Hand-over after the visit to a cable recycler and two tool dealers.

They need a manual wire stripping machine: a hand-cranked bench tool that slits the cover of scrap cable lengthwise so that the copper can be pulled out. Today they do it with knives. We expect to sell 3,000 a year.

**Work**
- Round cable, 1.5 to 25 mm outside, covers up to 4 mm thick.
- The toughest covers take about 300 N of blade pressure and 300 N of pull.
- At that pull, no more than 60 N at the handle.
- At one turn a second, at least 2.5 m of cable a minute.
- Cutting depth can be set to within 0.3 mm, and stays set.
- Scrap has lumps. One of 2.5 mm must pass without resetting.

**Abuse**
- In a jam people heave at the handle with 100 N, and they lean on it with 200 N. Cranking backward should free the cable.

**Drive**
- For long runs they want to take the crank off and use a cordless drill with a 10 mm chuck, up to 350 rpm.

**Place**
- Right-hand corner of a workbench, so the crank may swing past the bench's edge.
- Their jig drills pairs of holes for M8 bolts, 22 mm apart, wherever we ask.
- At most 120 mm along the bench and 70 mm deep, not counting what hangs past the edge.
- At most 280 mm above the bench at any setting, and 2 kg, since it gets carried between sites.
- Dry workshop with dust and plastic shavings.

**Safety and upkeep**
- Fingers must not be able to reach the cutting edge.
- The user changes a worn blade with ordinary hand tools, and the machine must come back into line without gauges.

The designer's answer:

**What the cable asks for**

The cable must be carried, centred, pulled and slit in one place, from 1.5 to 25 mm. I put it in a vee groove on a driven roller and press a free-turning disc blade on it from above. The cable turns the blade, so only one shaft needs driving.

The groove has a 16 mm root diameter and an included angle of 110°. A cable of radius r lies with its centre r/sin 55° above the sharp root, so the top of a 25 mm cable is 15.3 + 12.5 = 27.8 mm up. A 90° vee would grip harder but raise that to 30.2 mm, and the blade would have to climb as far.

The flanks touch a 25 mm cable 13 mm from the roller's axis. The torque is 300 N × 13 mm = 3.9 N·m, and a crank of 82 mm radius brings it to 48 N at the hand. The thinnest wire is driven at about 8.2 mm radius: 52 mm a turn, or 3.1 m a minute at one turn a second. A 2:1 reduction would halve the hand force but give only 1.55 m a minute, so the crank sits directly on the roller's shaft. There is no ratchet, so the user can crank backward to clear a jam.

Pressed with 300 N, the flanks carry 300/sin 55° = 366 N. A smooth roller with friction of 0.4 would pull 146 N. I therefore cut 16 flutes across the flanks so that their edges bite the cover.

**A closed frame at the bench corner**

A single column would leave one side open for loading. But cable is fed in endwise, so that gains little, and the roller would overhang its bearings under 300 N. I choose a portal: base, two uprights and top plate, 80 mm wide, 38 mm deep and 178 mm high, with the roller held at both ends.

The shaft lies 45 mm above the bench, so the 20 mm grip dips 47 mm below the bench top. Lifting the shaft until the grip cleared the bench would add about 50 mm to a machine that already reaches 254 mm with the blade up, and break the 280 mm limit. The crank hangs past the edge instead. A bench flange on the right would lie in the crank's path, which begins 10 mm from the frame. So the only one is on the left, 28 mm long, and the base measures 108 mm.

Frame parts are 6061 aluminium. At 3,000 a year, sawn bar and milling suit them; a casting would need its tool and most of the same machining. The two uprights are identical, tapped on both edges. A dowel in each end sets the spacing of their guide grooves, so the frame goes back as it was after a blade change.

**Setting the depth and letting lumps through**

A cam lever would be quick, but 27 mm of lift over half a turn is 0.15 mm a degree, so 0.3 mm would be 2° of lever. An M12 screw moves 1.75 mm a turn. With seven lobes on its knob, one lobe is 0.25 mm. A lock nut run down on the top plate holds the setting.

The blade's carrier hangs on the screw's head, and a spring above pushes it down. The wire is 3 mm with three active coils, about 74 N/mm. Shortened from 22.5 to 18 mm it gives 333 N, more than the 300 N cut, so the set depth should hold. A lump lifts the carrier until the coils close after 3 mm, at 555 N. Across the 65 mm between the frame screws that is 555 × 65/4 = 9.0 N·m in the top plate, or 21 MPa beside the thread. Its 10 mm thickness also gives 5.7 turns of thread.

The spring nut meets the top plate at the upper end, and the stacked nuts meet it at the lower end. Between them lie 28.2 mm. The edge stops 0.6 mm above the groove's rounded root, so it can't blunt itself on the roller.

Two steel keys in the carrier run in the uprights' grooves. The cable's drag acts 36.5 mm below their middle and presses them with about 23 MPa at their ends. Tongues milled on the carrier would rub aluminium on aluminium there.

**Blade, roller and crank**

The blade is 32 mm across and 2 mm thick, of O1 steel at 58 HRC, with a 30° edge. It is cut from strip, hardened, then ground. Its hub is 22 mm across, so 5 mm of blade stands free for a 4 mm cover. Two oiled bronze bushes run on a 6 mm axle.

Roller and shaft are one turned piece of C45 with hardened teeth, in two 6000 sealed bearings. Leaning on the grip with 200 N, 67 mm outside the right bearing's centre, gives 13.4 N·m there, and about 150 MPa in the 9.6 mm neck beside it. The shaft ends in a hexagon that drives the crank and fits the drill chuck. The arm is sawn from 20 × 8 mm bright C45 flat.

**Guiding the cable and covering the blade**

One sliding aluminium plate with holes of 5, 12 and 28 mm replaces a set of loose guides. It moves 21.5 mm under two thumb screws, enough for every cable to enter level. Clear acrylic closes the front above it and the rear down to the roller, apart from a 30 mm arch for the cable. Plate and windows are laser cut, so they need no tooling. Knob and thumb heads are moulded round metal inserts.

**Order of assembly**

The bearings go on the shaft, the uprights over the bearings, and that unit onto the base. The head is built apart: keys, screw, washer, spring and spring nut go on the carrier, then the blade unit and axle, then top plate, nuts and knob. It slides down the grooves as one piece. With a 0.6 mm wire between edge and groove I run the nuts down and jam the knob, which sets the lower stop. Windows, guide and crank follow. To change a blade, four top screws release the whole head.

**Check against the brief**

- Cable 1.5 to 25 mm: met in size. The edge rises 1.2 mm above the largest; slitting the thinnest is to be tested. Covers of 4 mm: met, 5 mm free.
- Blade pressure of 300 N: to be tested. The nominal preload is only 33 N above it, and a spring 10 % soft uses that up. Running the spring nut further down would take the travel that lumps need, so a spring with more preload and no less give must be worked out before release.
- Pull of 300 N: to be tested, since it depends on the teeth's bite. Handle force: to be tested too; it is 48 N by calculation, before friction.
- Feed: met, 3.1 m a minute on the thinnest wire against the 2.5 m asked, without slip.
- Depth: met for the setting, 0.25 mm a lobe. A nut locks the screw, but whether the depth stays set under the full 300 N hangs on the spring's preload and is to be tested.
- Lumps: met in nominal size only. Where the thickest cable swells to 25 + 2.5 = 27.5 mm, its top rises by 1.25 × (1 + 1/sin 55°) = 2.8 mm, and the blade gives way by 3 mm. The large guide hole is 28 mm for the same reason: one of 26.5 mm would pass a 2.5 mm lump only on cable up to 24 mm. Lumpy cable that nearly fills a smaller hole must run in the next one up. The 0.2 mm of spring travel left over has yet to be checked against the tolerances of spring and nut, and passing a lump at some 540 N is to be tested.
- Leaning: not shown. The shaft's neck bears about 150 MPa in bending, and about 225 MPa with the twist of a stuck roller. Normalised C45 yields at about 305 MPa, but the neck's sharp corners and a hand at the grip's end must still be reckoned in. If that is too much, the neck needs a radius or the shaft more thickness. Jam: to be tested. Heaving with 100 N puts 8.2 N·m on the shaft, and leaning on a level crank while the roller is stuck puts 200 N × 82 mm = 16.4 N·m on it. Freeing a jam backward is to be tested too.
- Drill: the hexagon fits a 10 mm chuck. At 350 rpm and 3.9 N·m it takes 143 W. Running is to be tested.
- Bench holes: met, 22 mm apart for M8.
- Bench space: missed once the finger guards below are added. The machine takes 108 × 60 mm without them, and they need more than the 10 mm of depth still left. Can the buyer spare more? Height: met, 254 mm at the highest setting. Mass: to be weighed with the guards, for which the 1.7 kg estimated without them leaves 0.3 kg.
- Fingers: missed. Through the large guide hole, the gap above the lowered guide or the rear arch a finger can reach the edge, which lies 3 mm inside the frame. The openings are the price of 25 mm cable. So every opening must get a guard that keeps fingers from the edge, whatever the guide's height. Their form has still to be worked out: ISO 13857 wants a round opening of 28 mm to lie 120 mm from the danger, and plain tubes of that length, front and rear, would make the machine about 270 mm deep. The guards aren't in the model that follows, and I won't release it without them.
- Blade change: hand tools and dowels provide for it; to be tested.
- Dust: to be tested. Only the bearings are sealed. Grooves and screw need weekly grease, and the teeth need brushing.

Two more points stay open. With the carrier tilted in its play, and hub and roller pushed apart, the edge can stand about 0.35 mm off the groove's centre, which will show on the thinnest wire. Most of that comes from the 0.1 mm behind each key, which must be made smaller. And if the knob is ever unscrewed, the lower stop must be set again, so knob and jam nut need a thread-locking compound, not specified yet.

design.py (build123d, millimetres) builds the pieces and their assembly, and ends with product, the parts list, where each made piece names the folder of its shop programs. Its other words: bodies: what moves as one, the first standing still; joins: how the copies of a body hold; joints: a tree, each at 0 in the pose drawn; after: joints that move first; holds_by: the pair that keeps a setting, or hand, or load; loose: taken away before the rest moves; flexible: thin and springy; stops: copies that meet at the end of a range; followers: pushed along until they touch; springs: their two ends; order: each copy with the way it comes from, and how far; show: about six seconds of the product at work; stands: false if it is held, hung or bolted down; mounted: what a wall, door or bench holds; comes_out: pulls right out; prop: only held or worked on; edge: stands at a table's edge; yearly: how many are made in a year; spec: the ratings, loads, sizes and flows of such a product.

FILE: design.py
"""Manual wire stripping machine for scrap cable of 1.5 to 25 mm."""
from math import asin, cos, degrees, radians, sin, tan

from build123d import *


PLAY, TIGHT = 0.05, 0.01  # a side of a close running fit, a press fit's interference

# Frame
FRAME_W, FRAME_D, FRAME_H, PLATE_T, CORNER_R = 80, 38, 178, 10, 3
BASE_L, BENCH_HOLE, BENCH_X, BENCH_Y = 108, 9, -58, 11  # holes for M8 bolts, ISO 273
UPRIGHT_T, GROOVE_W, GROOVE_DEEP = 15, 8.1, 2.8
UPRIGHT_H, INNER_X = FRAME_H - 2 * PLATE_T, FRAME_W / 2 - UPRIGHT_T
SCREW_X, SCREW_Y = INNER_X + UPRIGHT_T / 2, 12.5
FRAME_SCREWS = [(x, y) for x in (-SCREW_X, SCREW_X) for y in (-SCREW_Y, SCREW_Y)]
M6, M6_CORE, M6_CLEAR, CBORE_D, CBORE_DEEP = 6, 5, 6.6, 10.5, 6.5
FRAME_SCREW_L, WINDOW_SCREW_L = 16, 12
END_TAP, EDGE_TAP, UNDER_TAP = 15, 12.5, 3  # thread depths, and the drilled length under them
DOWEL_D, DOWEL_L, DOWEL_OUT, DOWEL_CORE, UNDER_REAM = 4, 10, 4, 3.8, 1  # one in each end of an upright sets the guideways' spacing
DOWEL_SEAT, DOWEL_SEAT_DEEP = DOWEL_D - TIGHT, DOWEL_L - DOWEL_OUT  # pressed into the upright
DOWEL_HOLE, DOWEL_HOLE_DEEP = DOWEL_D + 2 * TIGHT, DOWEL_OUT + 0.5  # base and top plate slip over it
DOWELS = [(-SCREW_X, 0), (SCREW_X, 0)]

# Windows and guide plate
WINDOW_T, WINDOW_H, WINDOW_SCREW_Z = 3, 72.5, 124.5
WINDOW_HOLE_Y = WINDOW_SCREW_Z - (FRAME_H - WINDOW_H)
REAR_Z, OUTLET_W, OUTLET_Z = 48, 30, 69  # the rear window's lower edge, and the arch that the cable leaves by
GUIDE_Z, GUIDE_H, GUIDE_T, GUIDE_R = 48.5, 54, 2, 2
GUIDE_HOLES = [(5, 5), (12, 15.5), (28, 37.5)]  # diameter, height over the lower edge; the largest passes 25 mm cable with a 2.5 mm lump
SLOT_W, SLOT_TOP, THUMB_Z = 7.5, 83, 65
SLOT_BOTTOM = THUMB_Z - 2  # lets the smallest hole rise to a 5 mm wire that lies level in the groove
REAR_SCREWS = [(x, z) for z in (WINDOW_SCREW_Z, THUMB_Z) for x in (-SCREW_X, SCREW_X)]
THUMB_D, THUMB_L, THUMB_DOME, RIBS, RIB_D = 14.5, 9, 2, 30, 1.2
THUMB_BOLT_L, THUMB_SINK, DRAFT = 16, 3.5, 1  # the bolt's head lies so deep in the plastic

# Roller and its shaft
SHAFT_Z, SHAFT_D, SHAFT_END = 45, 10, 63
ROLLER_D, ROLLER_W, ROOT_D, ROOT_R, VEE = 34, 40, 16, 1, 110  # the groove's root and angle
FLUTES, FLUTE_D, FLUTE_R, FLUTE_ANGLE, FLUTE_L = 16, 4, 9.6, 33, 20  # the teeth; FLUTE_R is a flute's centre line at the root
BEARING_D, BEARING_W, SEAT_DEEP = 26, 8, 11  # 6000, ISO 15
RELIEF_D, RELIEF_DEEP, SHAFT_HOLE, COLLAR_D, UNDERCUT = 21, 11.5, 11, 14, 1
JOURNAL_X = INNER_X + SEAT_DEEP - PLAY
COLLAR_X = JOURNAL_X - BEARING_W
SEAT_D, JOURNAL_D, STUB_D = BEARING_D + TIGHT, SHAFT_D + TIGHT, SHAFT_D - 2 * TIGHT  # the outer rings slide in H7, the inner rings are pressed on k6
CLIP_X, CLIP_D, CLIP_W = FRAME_W / 2 + 0.5, 9.6, 1.1  # groove to DIN 471 for 10
HEX_X, HEXAGON = 43.5, 9  # hexagon shank for the crank, or a 10 mm drill chuck
HEX_AF = HEXAGON - PLAY
CHAMFER, CENTRE_D = 0.5, 3

# Crank
ARM_X, ARM_T, ARM_W, ARM_L, CRANK_R = 50, 8, 20, 100, 82
M5, M5_CORE, CLAMP_SCREW_L, CLAMP_X = 5, 4.2, 12, ARM_X + ARM_T / 2
DIMPLE_D, DIMPLE_FLOOR = 5.2, HEX_AF / 2 - 1  # the clamp screw's tip stands in it, so that the arm can't pull off
GRIP_L, GRIP_D, GRIP_NECK, GRIP_TAPER, GRIP_EDGE, GRIP_PLAY = 82, 20, 17, 27, 0.3, 0.3
GRIP_BORE, GRIP_RECESS, SPINDLE_HEAD_H, SPINDLE_BORE = 13, 18, 14, 8.2
SPINDLE_D, SPINDLE_HEAD_D, SPINDLE_L, SPINDLE_EDGE, SPINDLE_CBORE = GRIP_BORE - 0.2, GRIP_RECESS - 0.4, GRIP_L + 2 * GRIP_PLAY, 1, 13.5  # the journal
M8, M8_PITCH, GRIP_BOLT_L = 8, 1.25, 80
BOLT_SEAT = GRIP_BOLT_L - ARM_T

# Carrier
CARRIER_W, CARRIER_D, CARRIER_TOP, BRIDGE_T, THROAT_W, THROAT_R = 49, 30, 41.5, 10, 30, 0.5  # heights from the axle
AXLE_Z, AXLE_D, AXLE_L, LEG_END, LEG_CHAMFER = 80, 6, 45, 6, 1
M4, M4_CORE, AXLE_SCREW_L, AXLE_SCREW_X = 4, 3.3, 10, (CARRIER_W + THROAT_W) / 4  # set screw in the rear of the right leg
SCREW_CLEAR, HEAD_RECESS_D, HEAD_RECESS = 13, 20, 3
KEY_W, KEY_H, KEY_L, KEY_Z = 8, 7, 32, 20.5  # parallel key, DIN 6885 A
KEYWAY_W, KEYWAY_L = KEY_W - 3 * TIGHT, KEY_L - 3 * TIGHT  # P9
KEY_PLAY = 0.1  # a side, between a key's back and its groove's floor
KEY_X = INNER_X + GROOVE_DEEP - KEY_H - KEY_PLAY
KNOCK_OUT_D, KNOCK_OUT_Z = 4, 12.5

# Blade and its hub
BLADE_D, BLADE_T, BLADE_BORE, BEVEL = 32, 2, 17, 15
BEVEL_L = BLADE_T / 2 / tan(radians(BEVEL))
BUSH_D, BUSH_L, BUSH_FLANGE_D, BUSH_FLANGE_T = 10, 10, 14, 2  # flanged sintered bush, ISO 2795
BUSH_FIT, HUB_PLAY = 0.03, 0.07  # a bush is sold so much over its sizes, to press in H7 and to run; end play a side
HUB_D, HUB_W, HUB_AF, HUB_CHAMFER = 22, 13, 20, 1  # flange and nut
HUB_THREAD, HUB_PITCH, HUB_NECK_D, HUB_RELIEF_X, HUB_RELIEF_L = 16, 1, 14, 0.5, 1.5  # M16 x 1; the nut passes over neck and bush
HUB_SEAT_D, HUB_END = BLADE_BORE - 0.03, THROAT_W / 2 - BUSH_FLANGE_T - HUB_PLAY

# Adjusting screw, M12 x 1.75, and what it carries
M12, M12_CORE, PITCH, NUT_AF, NUT_H, WASHER_T = 12, 10.2, 1.75, 18, 10.8, 2.5
SCREW_L = 110  # a socket cap screw, head down: a key holds it while the spring nut is run down
SPRING_D, SPRING_WIRE, SPRING_L, SPRING_FREE, SPRING_COILS = 18.5, 3, 18, 22.5, 3  # 330 N of preload, more than the cut takes; ends closed and ground
SPRING_NUT_H, SET_SCREW_L, SET_SCREW_TURN, LOCK_NUT_Z, JAM_NUT_Z = 8, 4, -45, 182, 199
SPRING_Z = AXLE_Z + CARRIER_TOP + WASHER_T
SPRING_NUT_Z, KNOB_Z = SPRING_Z + SPRING_L, JAM_NUT_Z + NUT_H
SCREW_Z = AXLE_Z + CARRIER_TOP - BRIDGE_T + HEAD_RECESS
RISE = FRAME_H - PLATE_T - SPRING_NUT_Z - SPRING_NUT_H
DROP = JAM_NUT_Z - NUT_H - FRAME_H  # set at assembly by the jam nut, with a 0.6 wire between the edge and the groove's root
GIVE = SPRING_L - (SPRING_COILS + 2) * SPRING_WIRE  # a lump lifts the carrier so far, until the coils close; the edge is then still 3.5 under the screw's head
KNOB_D, KNOB_H, KNOB_DOME, KNOB_EDGE, NECK_D, NECK_H = 47, 13.5, 3.5, 1.5, 27, 12.5
LOBES, LOBE_R, HOLLOW_R, KNOB_TURN = 7, 4.5, 11, -32
INSERT_AF, INSERT_H, INSERT_WAIST, INSERT_GROOVE = 17, 18, 15, 3

# The cable that is being stripped
CABLE_D, CORE_D, CABLE_FRONT, CABLE_SLOPE = 4, 2.2, 120, 6.5
SAG_FROM, SAG_R, SAG, PEEL_L, PEEL_R, PEEL = 85, 200, 9, 65, 240, 15
CABLE_R = ROOT_D / 2 + CABLE_D / 2 / sin(radians(VEE / 2))

LOW = (Align.CENTER, Align.CENTER, Align.MIN)
HIGH = (Align.CENTER, Align.CENTER, Align.MAX)


def point(d):
    """The length of a 118 degree drill's point."""
    return d / 2 / tan(radians(59))


def turned(*profile):
    """A solid of revolution about Z, from (radius, height) corners."""
    with BuildPart() as part:
        with BuildSketch(Plane.XZ):
            Polygon(*profile, align=None)
        revolve(axis=Axis.Z)
    return part.part


def ring(bore, outside, height):
    return turned((bore / 2, 0), (outside / 2, 0), (outside / 2, height), (bore / 2, height))


def hex_blank(across_flats, height):
    """A hexagon with its corners chamfered at 30 degrees."""
    r, drop = across_flats / 2, 2 * tan(radians(30))
    with BuildPart() as part:
        with BuildSketch():
            RegularPolygon(across_flats / 2, 6, major_radius=False)
        extrude(amount=height)
        add(turned((0, 0), (r, 0), (r + 2, drop), (r + 2, height - drop), (r, height), (0, height)), mode=Mode.INTERSECT)
    return part.part


def blind_hole(d, depth, core, under):
    """The room of a tapped or reamed hole, down from z = 0, with the drilled core under it."""
    drilled = depth + under
    return turned((0, 0), (0, -drilled - point(core)), (core / 2, -drilled), (core / 2, -depth), (d / 2, -depth), (d / 2, 0))


def make_base():
    with BuildPart() as part:
        with BuildSketch(), Locations((FRAME_W / 2 - BASE_L / 2, 0)):
            RectangleRounded(BASE_L, FRAME_D, CORNER_R)
        extrude(amount=PLATE_T)
        with Locations((BENCH_X, -BENCH_Y), (BENCH_X, BENCH_Y)):
            Hole(BENCH_HOLE / 2)
        with Locations(-Plane.XY), Locations(*FRAME_SCREWS):
            CounterBoreHole(M6_CLEAR / 2, CBORE_D / 2, CBORE_DEEP)
        with Locations(Plane.XY.offset(PLATE_T)), Locations(*DOWELS):
            add(blind_hole(DOWEL_HOLE, DOWEL_HOLE_DEEP, DOWEL_CORE, UNDER_REAM), mode=Mode.SUBTRACT)
    return part.part


def make_top_plate():
    with BuildPart() as part:
        with BuildSketch():
            RectangleRounded(FRAME_W, FRAME_D, CORNER_R)
        extrude(amount=PLATE_T)
        Hole(M12 / 2)
        with Locations(Plane.XY.offset(PLATE_T)), Locations(*FRAME_SCREWS):
            CounterBoreHole(M6_CLEAR / 2, CBORE_D / 2, CBORE_DEEP)
        with Locations(-Plane.XY), Locations(*DOWELS):
            add(blind_hole(DOWEL_HOLE, DOWEL_HOLE_DEEP, DOWEL_CORE, UNDER_REAM), mode=Mode.SUBTRACT)
    return part.part


def edge_holes():
    """The M6 holes in an upright's edges: each one's mouth, and the way out of it."""
    return [((UPRIGHT_T / 2, way * FRAME_D / 2, z - PLATE_T), (0, way, 0)) for z in (THUMB_Z, WINDOW_SCREW_Z) for way in (-1, 1)]


def make_upright():
    """Both edges are tapped alike, so that one piece serves left and right."""
    with BuildPart() as part:
        with BuildSketch() as section:
            Rectangle(UPRIGHT_T, FRAME_D, align=(Align.MIN, Align.CENTER))
            fillet(section.vertices().group_by(Axis.X)[-1], CORNER_R)
            Rectangle(2 * GROOVE_DEEP, GROOVE_W, mode=Mode.SUBTRACT)
        extrude(amount=UPRIGHT_H)
        with Locations(Plane((0, 0, SHAFT_Z - PLATE_T), z_dir=(-1, 0, 0))):
            CounterBoreHole(SHAFT_HOLE / 2, RELIEF_D / 2, RELIEF_DEEP)
            Cylinder(SEAT_D / 2, SEAT_DEEP, align=HIGH, mode=Mode.SUBTRACT)
        with Locations(*[Plane((UPRIGHT_T / 2, 0, z), x_dir=(1, 0, 0), z_dir=(0, 0, way)) for z, way in ((0, -1), (UPRIGHT_H, 1))]):
            add(blind_hole(DOWEL_SEAT, DOWEL_SEAT_DEEP, DOWEL_CORE, UNDER_REAM), mode=Mode.SUBTRACT)
            with Locations((0, -SCREW_Y), (0, SCREW_Y)):
                add(blind_hole(M6, END_TAP, M6_CORE, UNDER_TAP), mode=Mode.SUBTRACT)
        with Locations(*[Plane(mouth, z_dir=way) for mouth, way in edge_holes()]):
            add(blind_hole(M6, EDGE_TAP, M6_CORE, UNDER_TAP), mode=Mode.SUBTRACT)
    return part.part


def make_window():
    with BuildPart() as part:
        with BuildSketch():
            RectangleRounded(FRAME_W, WINDOW_H, CORNER_R, align=(Align.CENTER, Align.MIN))
            with Locations((-SCREW_X, WINDOW_HOLE_Y), (SCREW_X, WINDOW_HOLE_Y)):
                Circle(M6_CLEAR / 2, mode=Mode.SUBTRACT)
        extrude(amount=WINDOW_T)
    return part.part


def make_rear_window():
    """Covers blade and nip but for the cable's outlet."""
    with BuildPart() as part:
        with BuildSketch() as sheet:
            Rectangle(FRAME_W, FRAME_H - REAR_Z, align=(Align.CENTER, Align.MIN))
            SlotCenterToCenter(2 * (OUTLET_Z - REAR_Z), OUTLET_W, rotation=90, mode=Mode.SUBTRACT)
            rows = sheet.vertices().group_by(Axis.Y)
            fillet(rows[0] + rows[-1], CORNER_R)
            with Locations(*[(x, z - REAR_Z) for x, z in REAR_SCREWS]):
                Circle(M6_CLEAR / 2, mode=Mode.SUBTRACT)
        extrude(amount=WINDOW_T)
    return part.part


def make_guide_plate():
    with BuildPart() as part:
        with BuildSketch():
            RectangleRounded(FRAME_W, GUIDE_H, GUIDE_R, align=(Align.CENTER, Align.MIN))
            for d, y in GUIDE_HOLES:
                with Locations((0, y)):
                    Circle(d / 2, mode=Mode.SUBTRACT)
            with Locations(*[(x, (SLOT_TOP + SLOT_BOTTOM) / 2 - GUIDE_Z) for x in (-SCREW_X, SCREW_X)]):
                SlotCenterToCenter(SLOT_TOP - SLOT_BOTTOM, SLOT_W, rotation=90, mode=Mode.SUBTRACT)
        extrude(amount=GUIDE_T)
    return part.part


def thumb_body():
    lean = THUMB_L * tan(radians(DRAFT))
    with BuildPart() as part:
        with BuildSketch(Plane.XZ):
            with BuildLine():
                Polyline((0, THUMB_L + THUMB_DOME), (0, 0), (THUMB_D / 2, 0), (THUMB_D / 2 - lean, THUMB_L))
                TangentArc((0, THUMB_L + THUMB_DOME), (THUMB_D / 2 - lean, THUMB_L), tangent=(1, 0))
            make_face()
        revolve(axis=Axis.Z)
        with PolarLocations(THUMB_D / 2 - lean / 2, RIBS):
            Cone(RIB_D / 2, RIB_D / 2 - lean / 1.5, THUMB_L - 0.5, align=LOW)
    return part.part


def make_thumb_head():
    with BuildPart() as part:
        add(thumb_body())
        with Locations((0, 0, THUMB_SINK)):
            add(make_thumb_bolt(), mode=Mode.SUBTRACT)
    return part.part


def make_roller():
    """Roller and shaft in one, along Z; the crank's end points up."""
    r, c, rim, neck = STUB_D / 2, CHAMFER, ROLLER_D / 2, CLIP_D / 2
    half = [(ROOT_D / 2, 0), (rim, (rim - ROOT_D / 2) * tan(radians(VEE / 2))), (rim, ROLLER_W / 2 - c), (rim - c, ROLLER_W / 2),
            (COLLAR_D / 2, ROLLER_W / 2), (COLLAR_D / 2, COLLAR_X),
            (neck, COLLAR_X), (neck, COLLAR_X + UNDERCUT), (JOURNAL_D / 2, COLLAR_X + UNDERCUT), (JOURNAL_D / 2, JOURNAL_X), (r, JOURNAL_X),
            (r, CLIP_X), (neck, CLIP_X), (neck, CLIP_X + CLIP_W), (r, CLIP_X + CLIP_W)]
    centre = CENTRE_D / 2 / tan(radians(30))
    stub = [(0, centre - HEX_X), (CENTRE_D / 2, -HEX_X), (r - c, -HEX_X), (r, c - HEX_X)]
    shank = [(r, SHAFT_END - c), (r - c, SHAFT_END), (CENTRE_D / 2, SHAFT_END), (0, SHAFT_END - centre)]
    with BuildPart() as flute, Locations((FLUTE_R, 0, 0)):
        Sphere(FLUTE_D / 2, rotation=(90, 0, 0))
        for lean in (FLUTE_ANGLE, 180 - FLUTE_ANGLE):
            Cylinder(FLUTE_D / 2, FLUTE_L, rotation=(0, lean, 0), align=LOW)
    with BuildPart() as part:
        with BuildSketch(Plane.XZ) as profile:
            Polygon(*stub, *[(x, -z) for x, z in half[:0:-1]], *half, *shank, align=None)
            roots = [(ROOT_D / 2, 0), (COLLAR_D / 2, ROLLER_W / 2), (COLLAR_D / 2, -ROLLER_W / 2)]
            fillet([profile.vertices().sort_by_distance(root)[0] for root in roots], ROOT_R)
        revolve(axis=Axis.Z)
        with PolarLocations(0, FLUTES, start_angle=180 / FLUTES):
            add(flute.part, mode=Mode.SUBTRACT)
        with BuildSketch(Plane.XY.offset(HEX_X)):
            Circle(SHAFT_D)
            RegularPolygon(HEX_AF / 2, 6, major_radius=False, mode=Mode.SUBTRACT)
        extrude(amount=SHAFT_END - HEX_X, mode=Mode.SUBTRACT)
        with Locations((0, -DIMPLE_FLOOR, CLAMP_X)):
            Cylinder(DIMPLE_D / 2, SHAFT_D, rotation=(90, 0, 0), align=LOW, mode=Mode.SUBTRACT)
    return part.part


def make_crank_arm():
    """Lies along X from the shaft's axis."""
    with BuildPart() as part:
        with BuildSketch():
            with Locations((ARM_L / 2 - ARM_W / 2, 0)):
                Rectangle(ARM_L, ARM_W)
            RegularPolygon(HEXAGON / 2, 6, major_radius=False, mode=Mode.SUBTRACT)
            with Locations((CRANK_R, 0)):
                Circle(M8 / 2, mode=Mode.SUBTRACT)
        extrude(amount=ARM_T)
        with Locations((0, 0, ARM_T / 2)):
            Cylinder(M5 / 2, ARM_W / 2, rotation=(90, 0, 0), align=LOW, mode=Mode.SUBTRACT)
    return part.part


def make_grip():
    floor = GRIP_L - SPINDLE_HEAD_H
    return turned((GRIP_BORE / 2, 0), (GRIP_NECK / 2, 0), (GRIP_D / 2, GRIP_TAPER), (GRIP_D / 2, GRIP_L - GRIP_EDGE), (GRIP_D / 2 - GRIP_EDGE, GRIP_L),
                  (GRIP_RECESS / 2, GRIP_L), (GRIP_RECESS / 2, floor), (GRIP_BORE / 2, floor))


def make_grip_spindle():
    """The bolt clamps it to the arm, at z = 0, and leaves the grip free to spin."""
    r, head, under = SPINDLE_D / 2, SPINDLE_HEAD_D / 2, SPINDLE_L - SPINDLE_HEAD_H
    with BuildPart() as part:
        add(turned((0, 0), (r, 0), (r, under), (head, under), (head, SPINDLE_L - SPINDLE_EDGE), (head - SPINDLE_EDGE, SPINDLE_L), (0, SPINDLE_L)))
        with Locations((0, 0, SPINDLE_L)):
            CounterBoreHole(SPINDLE_BORE / 2, SPINDLE_CBORE / 2, SPINDLE_L - BOLT_SEAT)
    return part.part


def make_carrier():
    """An inverted U about the blade's axle."""
    ceiling = CARRIER_TOP - BRIDGE_T
    with BuildPart() as part:
        with BuildSketch(Plane.XZ) as section:
            with Locations((0, -LEG_END)):
                Rectangle(CARRIER_W, CARRIER_TOP + LEG_END, align=(Align.CENTER, Align.MIN))
            with Locations((0, ceiling)):
                RectangleRounded(THROAT_W, 2 * ceiling, THROAT_R, align=(Align.CENTER, Align.MAX), mode=Mode.SUBTRACT)
            chamfer(section.vertices().group_by(Axis.Y)[0].sort_by(Axis.X)[1:3], LEG_CHAMFER)
        extrude(amount=CARRIER_D / 2, both=True)
        with Locations(-Plane.XY.offset(ceiling)):
            CounterBoreHole(SCREW_CLEAR / 2, HEAD_RECESS_D / 2, HEAD_RECESS, BRIDGE_T)
        with Locations((AXLE_SCREW_X, 0, 0)):
            Cylinder(M4 / 2, CARRIER_D / 2, rotation=(-90, 0, 0), align=LOW, mode=Mode.SUBTRACT)
        with BuildSketch(Plane.YZ):
            Circle(AXLE_D / 2)
            with Locations((0, KNOCK_OUT_Z)):
                Circle(KNOCK_OUT_D / 2)
        extrude(amount=CARRIER_W / 2, both=True, mode=Mode.SUBTRACT)
        with BuildSketch(Plane.YZ.offset(KEY_X), Plane.YZ.offset(-KEY_X - KEY_H)), Locations((0, KEY_Z)):
            SlotOverall(KEYWAY_L, KEYWAY_W, rotation=90)
        extrude(amount=KEY_H, mode=Mode.SUBTRACT)
    return part.part


def make_blade():
    bore, heel, t = BLADE_BORE / 2, BLADE_D / 2 - BEVEL_L, BLADE_T / 2
    return turned((bore, -t), (heel, -t), (BLADE_D / 2, 0), (heel, t), (bore, t))


def make_blade_hub():
    """The blade's middle plane is z = 0; with its two bushes it spans the carrier's throat."""
    r, seat, m, neck, w, c = HUB_D / 2, HUB_SEAT_D / 2, HUB_THREAD / 2, HUB_NECK_D / 2, HUB_W / 2, HUB_CHAMFER
    flange = [(neck, -w), (r - c, -w), (r, c - w), (r, -BLADE_T / 2), (seat, -BLADE_T / 2), (seat, HUB_RELIEF_X)]
    threaded = [(neck, HUB_RELIEF_X), (neck, HUB_RELIEF_X + HUB_RELIEF_L), (m, HUB_RELIEF_X + HUB_RELIEF_L), (m, w), (neck, w + m - neck)]
    with BuildPart() as part:
        add(turned((BUSH_D / 2, -HUB_END), (neck, -HUB_END), *flange, *threaded, (neck, HUB_END), (BUSH_D / 2, HUB_END)))
        with BuildSketch():
            RegularPolygon(HUB_AF / 2, 6, major_radius=False)
        extrude(amount=HUB_END, both=True, mode=Mode.INTERSECT)
    return part.part


def make_blade_nut():
    r, h, c = HUB_D / 2, (HUB_W - BLADE_T) / 2, HUB_CHAMFER
    with BuildPart() as part:
        add(turned((HUB_THREAD / 2, 0), (r, 0), (r, h - c), (r - c, h), (HUB_THREAD / 2, h)))
        with BuildSketch():
            RegularPolygon(HUB_AF / 2, 6, major_radius=False)
        extrude(amount=HUB_W, both=True, mode=Mode.INTERSECT)
    return part.part


def make_spring():
    return ring(SPRING_D - 2 * SPRING_WIRE, SPRING_D, SPRING_L)


def make_spring_nut():
    with BuildPart() as part:
        add(hex_blank(NUT_AF, SPRING_NUT_H))
        Hole(M12 / 2)
        with Locations((0, 0, SPRING_NUT_H / 2)):
            Cylinder(M4 / 2, NUT_AF, rotation=(90, 0, 0), align=LOW, mode=Mode.SUBTRACT)
    return part.part


def make_knob_insert():
    with BuildPart() as part:
        with BuildSketch():
            RegularPolygon(INSERT_AF / 2, 6, major_radius=False)
        extrude(amount=INSERT_H)
        with Locations((0, 0, (INSERT_H - INSERT_GROOVE) / 2)):
            add(ring(INSERT_WAIST, 2 * INSERT_AF, INSERT_GROOVE), mode=Mode.SUBTRACT)
        Hole(M12 / 2)
    return part.part


def knob_body():
    """The mould parts under the star."""
    top, rim, centre = NECK_H + KNOB_H, KNOB_D / 2 + 1, KNOB_D / 2 - LOBE_R
    wrap = 180 / LOBES + degrees(asin(centre * sin(radians(180 / LOBES)) / (LOBE_R + HOLLOW_R)))  # where a lobe runs into a hollow
    ends = [(Vector(centre, 0) + Vector(LOBE_R, 0).rotate(Axis.Z, side * wrap)).rotate(Axis.Z, k * 360 / LOBES) for k in range(LOBES) for side in (-1, 1)]
    with BuildPart() as part:
        with BuildSketch(Plane.XY.offset(NECK_H)):
            with BuildLine():
                for a, b, c in zip(ends[::2], ends[1::2], ends[2::2] + ends[:1]):
                    RadiusArc(a, b, -LOBE_R)
                    RadiusArc(b, c, HOLLOW_R)
            make_face()
        extrude(amount=KNOB_H + 1, taper=DRAFT)
        with BuildSketch(Plane.XZ):
            with BuildLine():
                Polyline((0, top), (0, 0), (rim, 0), (rim, top - KNOB_DOME))
                TangentArc((0, top), (rim, top - KNOB_DOME), tangent=(1, 0))
            make_face()
        revolve(axis=Axis.Z, mode=Mode.INTERSECT)
        fillet(part.faces().sort_by(Axis.Z)[-1].outer_wire().edges(), KNOB_EDGE)
        Cone(NECK_D / 2 - NECK_H * tan(radians(DRAFT)), NECK_D / 2, NECK_H, align=LOW)
    return part.part


def make_knob():
    with BuildPart() as part:
        add(knob_body())
        add(make_knob_insert(), mode=Mode.SUBTRACT)
        Cylinder(M12 / 2, INSERT_H, align=LOW, mode=Mode.SUBTRACT)
    return part.part


# Bought parts
def shank(d, length):
    return turned((0, 0), (0, -length), (d / 2 - 0.6, -length), (d / 2, 0.6 - length), (d / 2, 0))


def make_cap_screw(length, d=M6, head=10, socket=5):
    with BuildPart() as part:
        Cylinder(head / 2, d, align=LOW)
        chamfer(part.edges().sort_by(Axis.Z)[-1], 0.5)
        add(shank(d, length))
        with BuildSketch(Plane.XY.offset(d)):
            RegularPolygon(socket / 2, 6, major_radius=False)
        extrude(amount=-0.55 * d, mode=Mode.SUBTRACT)
    return part.part


def make_thumb_bolt():
    with BuildPart() as part:
        add(hex_blank(10, 4))
        add(shank(M6, THUMB_BOLT_L))
    return part.part


def make_set_screw(length):
    with BuildPart() as part:
        add(shank(M4, length))
        with BuildSketch():
            RegularPolygon(1, 6, major_radius=False)
        extrude(amount=-1.5, mode=Mode.SUBTRACT)
    return part.part


def make_nut():
    with BuildPart() as part:
        add(hex_blank(NUT_AF, NUT_H))
        Hole(M12 / 2)
    return part.part


def make_pin(d, length):
    with BuildPart() as part:
        Cylinder(d / 2, length, align=LOW)
        chamfer(part.edges().filter_by(GeomType.CIRCLE), d / 10)
    return part.part


def make_bush():
    """Its flange stands on z = 0."""
    bore, r, flange = (AXLE_D + BUSH_FIT) / 2, (BUSH_D + BUSH_FIT) / 2, BUSH_FLANGE_D / 2
    return turned((bore, BUSH_FLANGE_T - BUSH_L), (r, BUSH_FLANGE_T - BUSH_L), (r, 0), (flange, 0), (flange, BUSH_FLANGE_T), (bore, BUSH_FLANGE_T))


def make_key():
    with BuildPart() as part:
        with BuildSketch(Plane.YZ):
            SlotOverall(KEY_L, KEY_W, rotation=90)
        extrude(amount=KEY_H)
    return part.part


def make_circlip():
    with BuildPart() as part:
        with BuildSketch():
            with Locations((-0.4, 0)):
                Circle(6.2)
            with Locations((5.8, 0)):
                RectangleRounded(4, 6.5, 1.5)
                Rectangle(6, 0.8, mode=Mode.SUBTRACT)
            Circle(CLIP_D / 2, mode=Mode.SUBTRACT)
            with Locations((6.2, -1.8), (6.2, 1.8)):
                Circle(0.75, mode=Mode.SUBTRACT)
        extrude(amount=1)
    return part.part


def make_cable(core):
    """Along Y."""
    with BuildPart() as part:
        with BuildLine(Plane.YZ):
            Line((-CABLE_FRONT, 0), (SAG_FROM, 0))
            JernArc((SAG_FROM, 0), (1, 0), SAG_R, -SAG)
            end = (SAG_FROM + SAG_R * sin(radians(SAG)), SAG_R * (cos(radians(SAG)) - 1))
            if core:
                JernArc(end, (cos(radians(SAG)), -sin(radians(SAG))), PEEL_R, PEEL)
            else:
                PolarLine(end, PEEL_L, -SAG)
        with BuildSketch(Plane.XZ.offset(CABLE_FRONT)):
            Circle(CORE_D / 2 if core else CABLE_D / 2)
            if not core:
                Circle(CORE_D / 2, mode=Mode.SUBTRACT)
        sweep()
        if not core:
            with Locations(Location((0, *end), (-SAG, 0, 0))):
                Box(CORE_D + 0.2, PEEL_L + 1, CABLE_D, align=(Align.CENTER, Align.MIN, Align.MIN), mode=Mode.SUBTRACT)
    return part.part


def on_axis(x, z, way=1):
    """A place on an axis across the frame: the piece's Z along it, its X up."""
    return Plane((way * x, 0, z), x_dir=(0, 0, 1), z_dir=(way, 0, 0)).location


def on_face(x, out, z, way=-1):
    """A place so far out from the frame's front (way -1) or rear, with Z pointing away and Y up."""
    return Plane((x, way * (FRAME_D / 2 + out), z), x_dir=(-way, 0, 0), z_dir=(0, way, 0)).location


SIDES = (-1, 1)
GRIP_Z = SHAFT_Z + CRANK_R
CABLE_AT = Pos(0, 0, SHAFT_Z) * Rot(X=CABLE_SLOPE) * Pos(0, 0, CABLE_R)

if __name__ == "__main__":
    upright, dowel, nut, key, bush, circlip = make_upright(), make_pin(DOWEL_D, DOWEL_L), make_nut(), make_key(), make_bush(), make_circlip()
    frame_screw, window_screw = make_cap_screw(FRAME_SCREW_L), make_cap_screw(WINDOW_SCREW_L)
    thumb_head, thumb_bolt = make_thumb_head(), make_thumb_bolt()
    shaft_inner, shaft_outer = ring(SHAFT_D, 15.1, BEARING_W), ring(15.7, BEARING_D, BEARING_W)
    spring_nut_at = Location((0, 0, SPRING_NUT_Z), (0, 0, SET_SCREW_TURN))
    assembly = Compound(children=[
        Location() * make_base(),  # Base-1
        *[Rot(Z=turn) * Pos(INNER_X, 0, PLATE_T) * upright for turn in (180, 0)],  # Upright
        Location((0, 0, FRAME_H - PLATE_T)) * make_top_plate(),  # Top plate-1
        *[Location((x, y, CBORE_DEEP), (180, 0, 0)) * frame_screw for x, y in FRAME_SCREWS],  # Frame screw
        *[Location((x, y, FRAME_H - CBORE_DEEP)) * frame_screw for x, y in FRAME_SCREWS],  # Frame screw
        *[Location((x, y, z)) * dowel for z in (PLATE_T - DOWEL_OUT, FRAME_H - PLATE_T - DOWEL_SEAT_DEEP) for x, y in DOWELS],  # Dowel
        on_face(0, 0, FRAME_H - WINDOW_H) * make_window(),  # Window-1
        *[on_face(s * SCREW_X, WINDOW_T, WINDOW_SCREW_Z) * window_screw for s in SIDES],  # Window screw
        on_face(0, 0, REAR_Z, 1) * make_rear_window(),  # Rear window-1
        *[on_face(x, WINDOW_T, z, 1) * window_screw for x, z in REAR_SCREWS],  # Window screw
        on_face(0, 0, GUIDE_Z) * make_guide_plate(),  # Guide plate-1
        *[on_face(s * SCREW_X, GUIDE_T + THUMB_SINK, THUMB_Z) * thumb_bolt for s in SIDES],  # Thumb bolt
        *[on_face(s * SCREW_X, GUIDE_T, THUMB_Z) * thumb_head for s in SIDES],  # Thumb head
        on_axis(0, SHAFT_Z) * make_roller(),  # Roller-1
        *[on_axis(COLLAR_X, SHAFT_Z, s) * shaft_inner for s in SIDES],  # Shaft bearing inner
        *[on_axis(COLLAR_X, SHAFT_Z, s) * shaft_outer for s in SIDES],  # Shaft bearing outer
        *[on_axis(CLIP_X + PLAY, SHAFT_Z, s) * circlip for s in SIDES],  # Circlip
        on_axis(ARM_X, SHAFT_Z) * make_crank_arm(),  # Crank arm-1
        Location((CLAMP_X, DIMPLE_FLOOR + CLAMP_SCREW_L, SHAFT_Z), (-90, 0, 0)) * make_cap_screw(CLAMP_SCREW_L, M5, head=8.5, socket=4),  # Clamp screw-1
        on_axis(ARM_X + ARM_T, GRIP_Z) * make_grip_spindle(),  # Grip spindle-1
        on_axis(ARM_X + ARM_T + BOLT_SEAT, GRIP_Z) * make_cap_screw(GRIP_BOLT_L, M8, head=13, socket=6),  # Grip bolt-1
        on_axis(ARM_X + ARM_T + GRIP_PLAY, GRIP_Z) * make_grip(),  # Grip-1
        Location((0, 0, AXLE_Z)) * make_carrier(),  # Carrier-1
        *[Rot(Z=turn) * Pos(KEY_X, 0, AXLE_Z + KEY_Z) * key for turn in (180, 0)],  # Key
        on_axis(-AXLE_L / 2, AXLE_Z) * make_pin(AXLE_D, AXLE_L),  # Axle-1
        Location((AXLE_SCREW_X, AXLE_D / 2 + AXLE_SCREW_L, AXLE_Z), (-90, 0, 0)) * make_set_screw(AXLE_SCREW_L),  # Axle screw-1
        *[on_axis(HUB_END, AXLE_Z, s) * bush for s in SIDES],  # Bush
        on_axis(0, AXLE_Z) * make_blade_hub(),  # Blade hub-1
        on_axis(0, AXLE_Z) * make_blade(),  # Blade-1
        on_axis(BLADE_T / 2, AXLE_Z) * make_blade_nut(),  # Blade nut-1
        Location((0, 0, SCREW_Z), (180, 0, 0)) * make_cap_screw(SCREW_L, M12, head=18, socket=10),  # Adjusting screw-1
        Location((0, 0, SPRING_Z - WASHER_T)) * ring(13, 24, WASHER_T),  # Washer-1
        Location((0, 0, SPRING_Z)) * make_spring(),  # Spring-1
        spring_nut_at * make_spring_nut(),  # Spring nut-1
        spring_nut_at * Location((0, -M12 / 2 - SET_SCREW_L, SPRING_NUT_H / 2), (90, 0, 0)) * make_set_screw(SET_SCREW_L),  # Set screw-1
        Location((0, 0, LOCK_NUT_Z), (0, 0, 4)) * nut,  # Lock nut-1
        Location((0, 0, JAM_NUT_Z), (0, 0, 20)) * nut,  # Jam nut-1
        Location((0, 0, KNOB_Z), (0, 0, KNOB_TURN)) * make_knob_insert(),  # Knob insert-1
        Location((0, 0, KNOB_Z), (0, 0, KNOB_TURN)) * make_knob(),  # Knob-1
        CABLE_AT * make_cable(core=False),  # Cable cover-1
        CABLE_AT * make_cable(core=True),  # Cable core-1
    ])

ALUMINIUM, TURNING_STEEL, DRIVE_STEEL = "aluminium 6061-T6", "free-cutting steel 11SMnPb30", "steel C45"


def made(folder, material, finish, **more):
    return {"folder": folder, "material": material, "finish": finish, **more}


def thread(male, d, pitch, start, end, x=0):
    return [{"male": male, "d": d, "pitch": pitch, "from": [x, 0, start], "to": [x, 0, end]}]


def both(name):
    return [f"{name}-1", f"{name}-2"]


def put(copies, way, travel):
    return {"put": copies if isinstance(copies, list) else [copies], "from": way, "travel": travel}


def bearing(n):
    return [f"Shaft bearing inner-{n}", f"Shaft bearing outer-{n}"]


def turns(mm):
    """Degrees on the M12 thread for so many millimetres."""
    return 360 * mm / PITCH


LEFT, RIGHT, FRONT, REAR, DOWN, UP = [-1, 0, 0], [1, 0, 0], [0, -1, 0], [0, 1, 0], [0, 0, -1], [0, 0, 1]
ALONG_CABLE = [0, cos(radians(CABLE_SLOPE)), sin(radians(CABLE_SLOPE))]
LOCKED, UNLOCKED = turns(FRAME_H - LOCK_NUT_Z), turns(JAM_NUT_Z - NUT_H - LOCK_NUT_Z)
CUT = AXLE_Z - SHAFT_Z - (CABLE_R + CORE_D / 2 + 0.1 + BLADE_D / 2) / cos(radians(CABLE_SLOPE))  # down to 0.1 over the copper
CRANKED = 540
FED = radians(CRANKED) * (CABLE_R - CABLE_D / 2 * sin(radians(VEE / 2)))
SLOT_PLAY = (SLOT_W - M6) / 2
GUIDE_DOWN, GUIDE_UP = THUMB_Z - SLOT_TOP - SLOT_PLAY, THUMB_Z - SLOT_BOTTOM + SLOT_PLAY

product = {
    "name": "Manual wire stripping machine",
    "yearly": 3000,
    "pieces": {
        "Base": made("base", ALUMINIUM, "aluminium"),
        "Upright": made("upright", ALUMINIUM, "aluminium"),
        "Top plate": made("top_plate", ALUMINIUM, "aluminium", threads=thread(False, M12, PITCH, 0, PLATE_T)),
        "Window": made("window", "acrylic", "clear"),
        "Rear window": made("rear_window", "acrylic", "clear"),
        "Guide plate": made("guide_plate", "aluminium 5052-H32", "aluminium"),
        "Thumb head": made("thumb_head", "PA6", "black plastic"),
        "Roller": made("roller", DRIVE_STEEL, "blackened steel"),
        "Crank arm": made("crank_arm", DRIVE_STEEL, "zinc steel", threads=thread(False, M8, M8_PITCH, 0, ARM_T, CRANK_R)),
        "Grip": made("grip", ALUMINIUM, "aluminium"),
        "Grip spindle": made("grip_spindle", TURNING_STEEL, "blackened steel"),
        "Carrier": made("carrier", ALUMINIUM, "aluminium"),
        "Blade hub": made("blade_hub", TURNING_STEEL, "blackened steel", threads=thread(True, HUB_THREAD, HUB_PITCH, HUB_RELIEF_X + HUB_RELIEF_L, HUB_W / 2)),
        "Blade": made("blade", "tool steel O1", "steel"),
        "Blade nut": made("blade_nut", TURNING_STEEL, "zinc steel", threads=thread(False, HUB_THREAD, HUB_PITCH, 0, (HUB_W - BLADE_T) / 2)),
        "Spring": made("spring", "spring steel", "blackened steel"),
        "Spring nut": made("spring_nut", TURNING_STEEL, "zinc steel", threads=thread(False, M12, PITCH, 0, SPRING_NUT_H)),
        "Knob insert": made("knob_insert", "brass C360", "brass", threads=thread(False, M12, PITCH, 0, INSERT_H)),
        "Knob": made("knob", "bakelite", "black plastic"),
        "Adjusting screw": {"bought": f"socket cap screw M12 x {SCREW_L}, 8.8, threaded up to the head", "material": "steel", "finish": "blackened steel",
                            "threads": thread(True, M12, PITCH, -2 * PITCH, -SCREW_L)},
        "Frame screw": {"bought": f"ISO4762 M6x{FRAME_SCREW_L}", "finish": "zinc steel"},
        "Window screw": {"bought": f"ISO4762 M6x{WINDOW_SCREW_L}", "finish": "zinc steel"},
        "Clamp screw": {"bought": f"ISO4762 M5x{CLAMP_SCREW_L}", "finish": "blackened steel"},
        "Grip bolt": {"bought": f"ISO4762 M8x{GRIP_BOLT_L}", "finish": "blackened steel"},
        "Thumb bolt": {"bought": f"ISO4017 M6x{THUMB_BOLT_L}"},
        "Set screw": {"bought": f"ISO4026 M4x{SET_SCREW_L}", "finish": "blackened steel"},
        "Axle screw": {"bought": f"ISO4026 M4x{AXLE_SCREW_L}", "finish": "blackened steel"},
        "Lock nut": {"bought": "ISO4032 M12"},
        "Jam nut": {"bought": "ISO4032 M12"},
        "Washer": {"bought": "ISO7089 M12"},
        "Axle": {"bought": f"ISO2338 {AXLE_D}x{AXLE_L}"},  # h8, a slip fit
        "Dowel": {"bought": f"ISO2338 {DOWEL_D}x{DOWEL_L}"},
        "Key": {"bought": f"parallel key DIN 6885 A {KEY_W} x {KEY_H} x {KEY_L}", "material": "steel C45", "finish": "steel"},
        "Circlip": {"bought": "circlip DIN 471 10 x 1", "material": "spring steel", "finish": "blackened steel", "flexible": True},
        "Shaft bearing inner": {"bought": "BEARING 6000 2RS"},
        "Shaft bearing outer": {"bought": "BEARING 6000 2RS"},
        "Bush": {"bought": f"oiled flanged bush ISO 2795 {AXLE_D} x {BUSH_D} x {BUSH_L}", "material": "sintered bronze", "finish": "bronze"},
        "Cable cover": {"bought": "scrap cable 4 mm", "material": "rubber", "finish": "#b01828 plastic", "prop": True},
        "Cable core": {"bought": "scrap cable 4 mm", "material": "copper", "finish": "copper", "prop": True},
    },
    "bodies": {
        "frame": ["Base-1"],
        "crank": ["Roller-1", *both("Shaft bearing inner"), *both("Circlip"), "Crank arm-1", "Clamp screw-1", "Grip spindle-1", "Grip bolt-1"],
        "grip": ["Grip-1"],
        "screw": ["Adjusting screw-1", "Spring nut-1", "Set screw-1", "Jam nut-1", "Knob insert-1", "Knob-1"],
        "lock nut": ["Lock nut-1"],
        "carrier": ["Carrier-1", *both("Key"), "Axle-1", "Axle screw-1", "Washer-1"],
        "blade": ["Blade hub-1", "Blade-1", "Blade nut-1", *both("Bush")],
        "guide": ["Guide plate-1"],
        "left thumb screw": ["Thumb bolt-1", "Thumb head-1"],
        "right thumb screw": ["Thumb bolt-2", "Thumb head-2"],
        "cable": ["Cable cover-1", "Cable core-1"],
    },
    "joins": [
        *[[f"Dowel-{n + end}", f"Upright-{n}", "press"] for n in (1, 2) for end in (0, 2)],
        *[[copy, "Roller-1", "press"] for copy in both("Shaft bearing inner")],
        *[[copy, "Blade hub-1", "press"] for copy in both("Bush")],
        *[[copy, "Carrier-1", "press"] for copy in both("Key")],
        *[[f"Thumb head-{n}", f"Thumb bolt-{n}", "overmould"] for n in (1, 2)],
        ["Knob-1", "Knob insert-1", "overmould"],
    ],
    "joints": [
        {"name": "crank", "type": "hinge", "on": "frame", "moves": "crank", "at": [0, 0, SHAFT_Z], "axis": LEFT, "holds_by": "hand"},
        {"name": "grip", "type": "hinge", "on": "crank", "moves": "grip", "at": [ARM_X + ARM_T + GRIP_L / 2, 0, GRIP_Z], "axis": RIGHT},
        {"name": "depth", "type": "screw", "on": "frame", "moves": "screw", "at": [0, 0, FRAME_H], "axis": UP, "pitch": PITCH,
         "range": [-turns(DROP), turns(RISE)], "after": {"lock": UNLOCKED}, "holds_by": ["Lock nut-1", "Top plate-1"]},
        {"name": "lock", "type": "screw", "on": "screw", "moves": "lock nut", "at": [0, 0, LOCK_NUT_Z], "axis": UP, "pitch": PITCH,
         "range": [LOCKED - turns(RISE), UNLOCKED], "after": {"depth": turns(RISE)}},
        {"name": "carrier", "type": "slide", "on": "frame", "moves": "carrier", "at": [0, 0, AXLE_Z + KEY_Z], "axis": UP, "range": [-DROP, RISE + GIVE]},
        {"name": "blade", "type": "hinge", "on": "carrier", "moves": "blade", "at": [0, 0, AXLE_Z], "axis": RIGHT},
        *[{"name": f"{side} thumb", "type": "screw", "on": "frame", "moves": f"{side} thumb screw", "at": [x, -FRAME_D / 2, THUMB_Z], "axis": FRONT, "pitch": 1,
           "range": [0, 360 * (THUMB_BOLT_L - THUMB_SINK - GUIDE_T)], "comes_out": True} for side, x in (("left", -SCREW_X), ("right", SCREW_X))],
        {"name": "guide", "type": "slide", "on": "frame", "moves": "guide", "at": [0, -FRAME_D / 2, THUMB_Z], "axis": UP, "range": [GUIDE_DOWN, GUIDE_UP],
         "after": {"left thumb": 180, "right thumb": 180}, "holds_by": ["Thumb head-2", "Guide plate-1"]},
        {"name": "feed", "type": "slide", "on": "frame", "moves": "cable", "at": list(CABLE_AT.position), "axis": ALONG_CABLE, "range": [0, CABLE_FRONT + FRAME_D], "loose": True},
    ],
    "stops": [
        {"joint": "depth", "at": turns(RISE), "between": ["Spring nut-1", "Top plate-1"]},
        {"joint": "depth", "at": -turns(DROP), "between": ["Lock nut-1", "Top plate-1"]},
        {"joint": "lock", "at": LOCKED - turns(RISE), "between": ["Lock nut-1", "Top plate-1"]},
        {"joint": "lock", "at": UNLOCKED, "between": ["Lock nut-1", "Jam nut-1"]},
        *[{"joint": "guide", "at": end, "between": ["Guide plate-1", "Thumb bolt-1"]} for end in (GUIDE_DOWN, GUIDE_UP)],
    ],
    "followers": [{"joint": "carrier", "between": ["Carrier-1", "Adjusting screw-1"], "toward": -1}],
    "springs": [{"copy": "Spring-1", "from": ["carrier", [0, 0, SPRING_Z]], "to": ["screw", [0, 0, SPRING_NUT_Z]]}],
    "order": [
        *[{"group": side, "steps": [{"put": [f"Upright-{n}"]}, put(f"Dowel-{n}", DOWN, 10), put(f"Dowel-{n + 2}", UP, 10)]} for side, n in (("left side", 1), ("right side", 2))],
        {"group": "drive", "steps": [{"put": ["Roller-1"]}, put(bearing(1), LEFT, 20), put(bearing(2), RIGHT, 40), put("@left side", LEFT, 20), put("@right side", RIGHT, 40)]},
        {"group": "cutter", "steps": [{"put": ["Blade hub-1"]}, put("Bush-1", LEFT, 10), put("Bush-2", RIGHT, 10), put("Blade-1", RIGHT, 20), put("Blade nut-1", RIGHT, 20)]},
        {"group": "knob", "steps": [{"put": ["Knob insert-1"]}, put("Knob-1", UP, 20)]},  # moulded in place round the insert
        {"group": "head", "steps": [{"put": ["Carrier-1"]}, put("Key-1", LEFT, 10), put("Key-2", RIGHT, 10),
                                    put("Adjusting screw-1", DOWN, 155), put("Washer-1", UP, 110), put("Spring-1", UP, 105),
                                    put("Spring nut-1", UP, 90), put("Set screw-1", list(Vector(FRONT).rotate(Axis.Z, SET_SCREW_TURN)), 10),
                                    put("@cutter", DOWN, 30), put("Axle-1", RIGHT, 55), put("Axle screw-1", REAR, 15),
                                    put("Top plate-1", UP, 60), put("Lock nut-1", UP, 50), put("Jam nut-1", UP, 30), put("@knob", UP, 20)]},
        *[{"group": f"thumb screw {n}", "steps": [{"put": [f"Thumb bolt-{n}"]}, put(f"Thumb head-{n}", FRONT, 20)]} for n in (1, 2)],  # moulded in place
        {"put": ["Base-1"]}, put("@drive", UP, 10), put([f"Frame screw-{n}" for n in (1, 2, 3, 4)], DOWN, 25),
        put("Circlip-1", LEFT, 10), put("Circlip-2", RIGHT, 25),
        put("@head", UP, 110), put([f"Frame screw-{n}" for n in (5, 6, 7, 8)], UP, 25),
        put("Window-1", FRONT, 10), put(both("Window screw"), FRONT, 15), put("Rear window-1", REAR, 10), put([f"Window screw-{n}" for n in (3, 4, 5, 6)], REAR, 15),
        put("Guide plate-1", FRONT, 10), *[put(f"@thumb screw {n}", FRONT, 15) for n in (1, 2)],
        put("Crank arm-1", RIGHT, 15), put("Clamp screw-1", REAR, 10), put("Grip-1", RIGHT, 10), put("Grip spindle-1", RIGHT, 85), put("Grip bolt-1", RIGHT, 95),
        put(["Cable cover-1", "Cable core-1"], ALONG_CABLE, CABLE_FRONT + FRAME_D),
    ],
    "show": [
        {"move": {"lock": UNLOCKED}, "seconds": 0.9},
        {"move": {"depth": -turns(CUT)}, "seconds": 1.3},
        {"move": {"lock": LOCKED + turns(CUT)}, "seconds": 0.6},
        {"move": {"crank": CRANKED, "grip": CRANKED, "feed": FED, "blade": degrees(FED / (BLADE_D / 2))}, "seconds": 3.2, "steady": True},
    ],
    "spec": {
        "size": [None, None, 235],
        "grams": 1700,
        "mates": [["Base-1", f"holes {2 * BENCH_Y}"], ["Roller-1", f"hexagon {HEXAGON} drill shank"], ["Roller-1", "shaft seat 6000"], *[[copy, "housing seat 6000"] for copy in both("Upright")]],
        "work": [{"drive": "depth", "by": "hand", "out": "carrier", "travel": DROP + RISE, "newtons": 300}],
        "loads": [{"on": "Blade-1", "newtons": 300, "way": UP}, {"on": "Roller-1", "newtons": 300, "way": DOWN, "at": [0, 0, SHAFT_Z + ROOT_D / 2]},
                  {"on": "Grip-1", "newtons": 100, "way": REAR}, {"on": "Grip-1", "newtons": 200, "way": DOWN}, {"joint": "crank", "newton_metres": 8}],
    },
    "stands": False,
    "mounted": ["Base-1"],
    "edge": [1, 0, FRAME_W / 2],
}
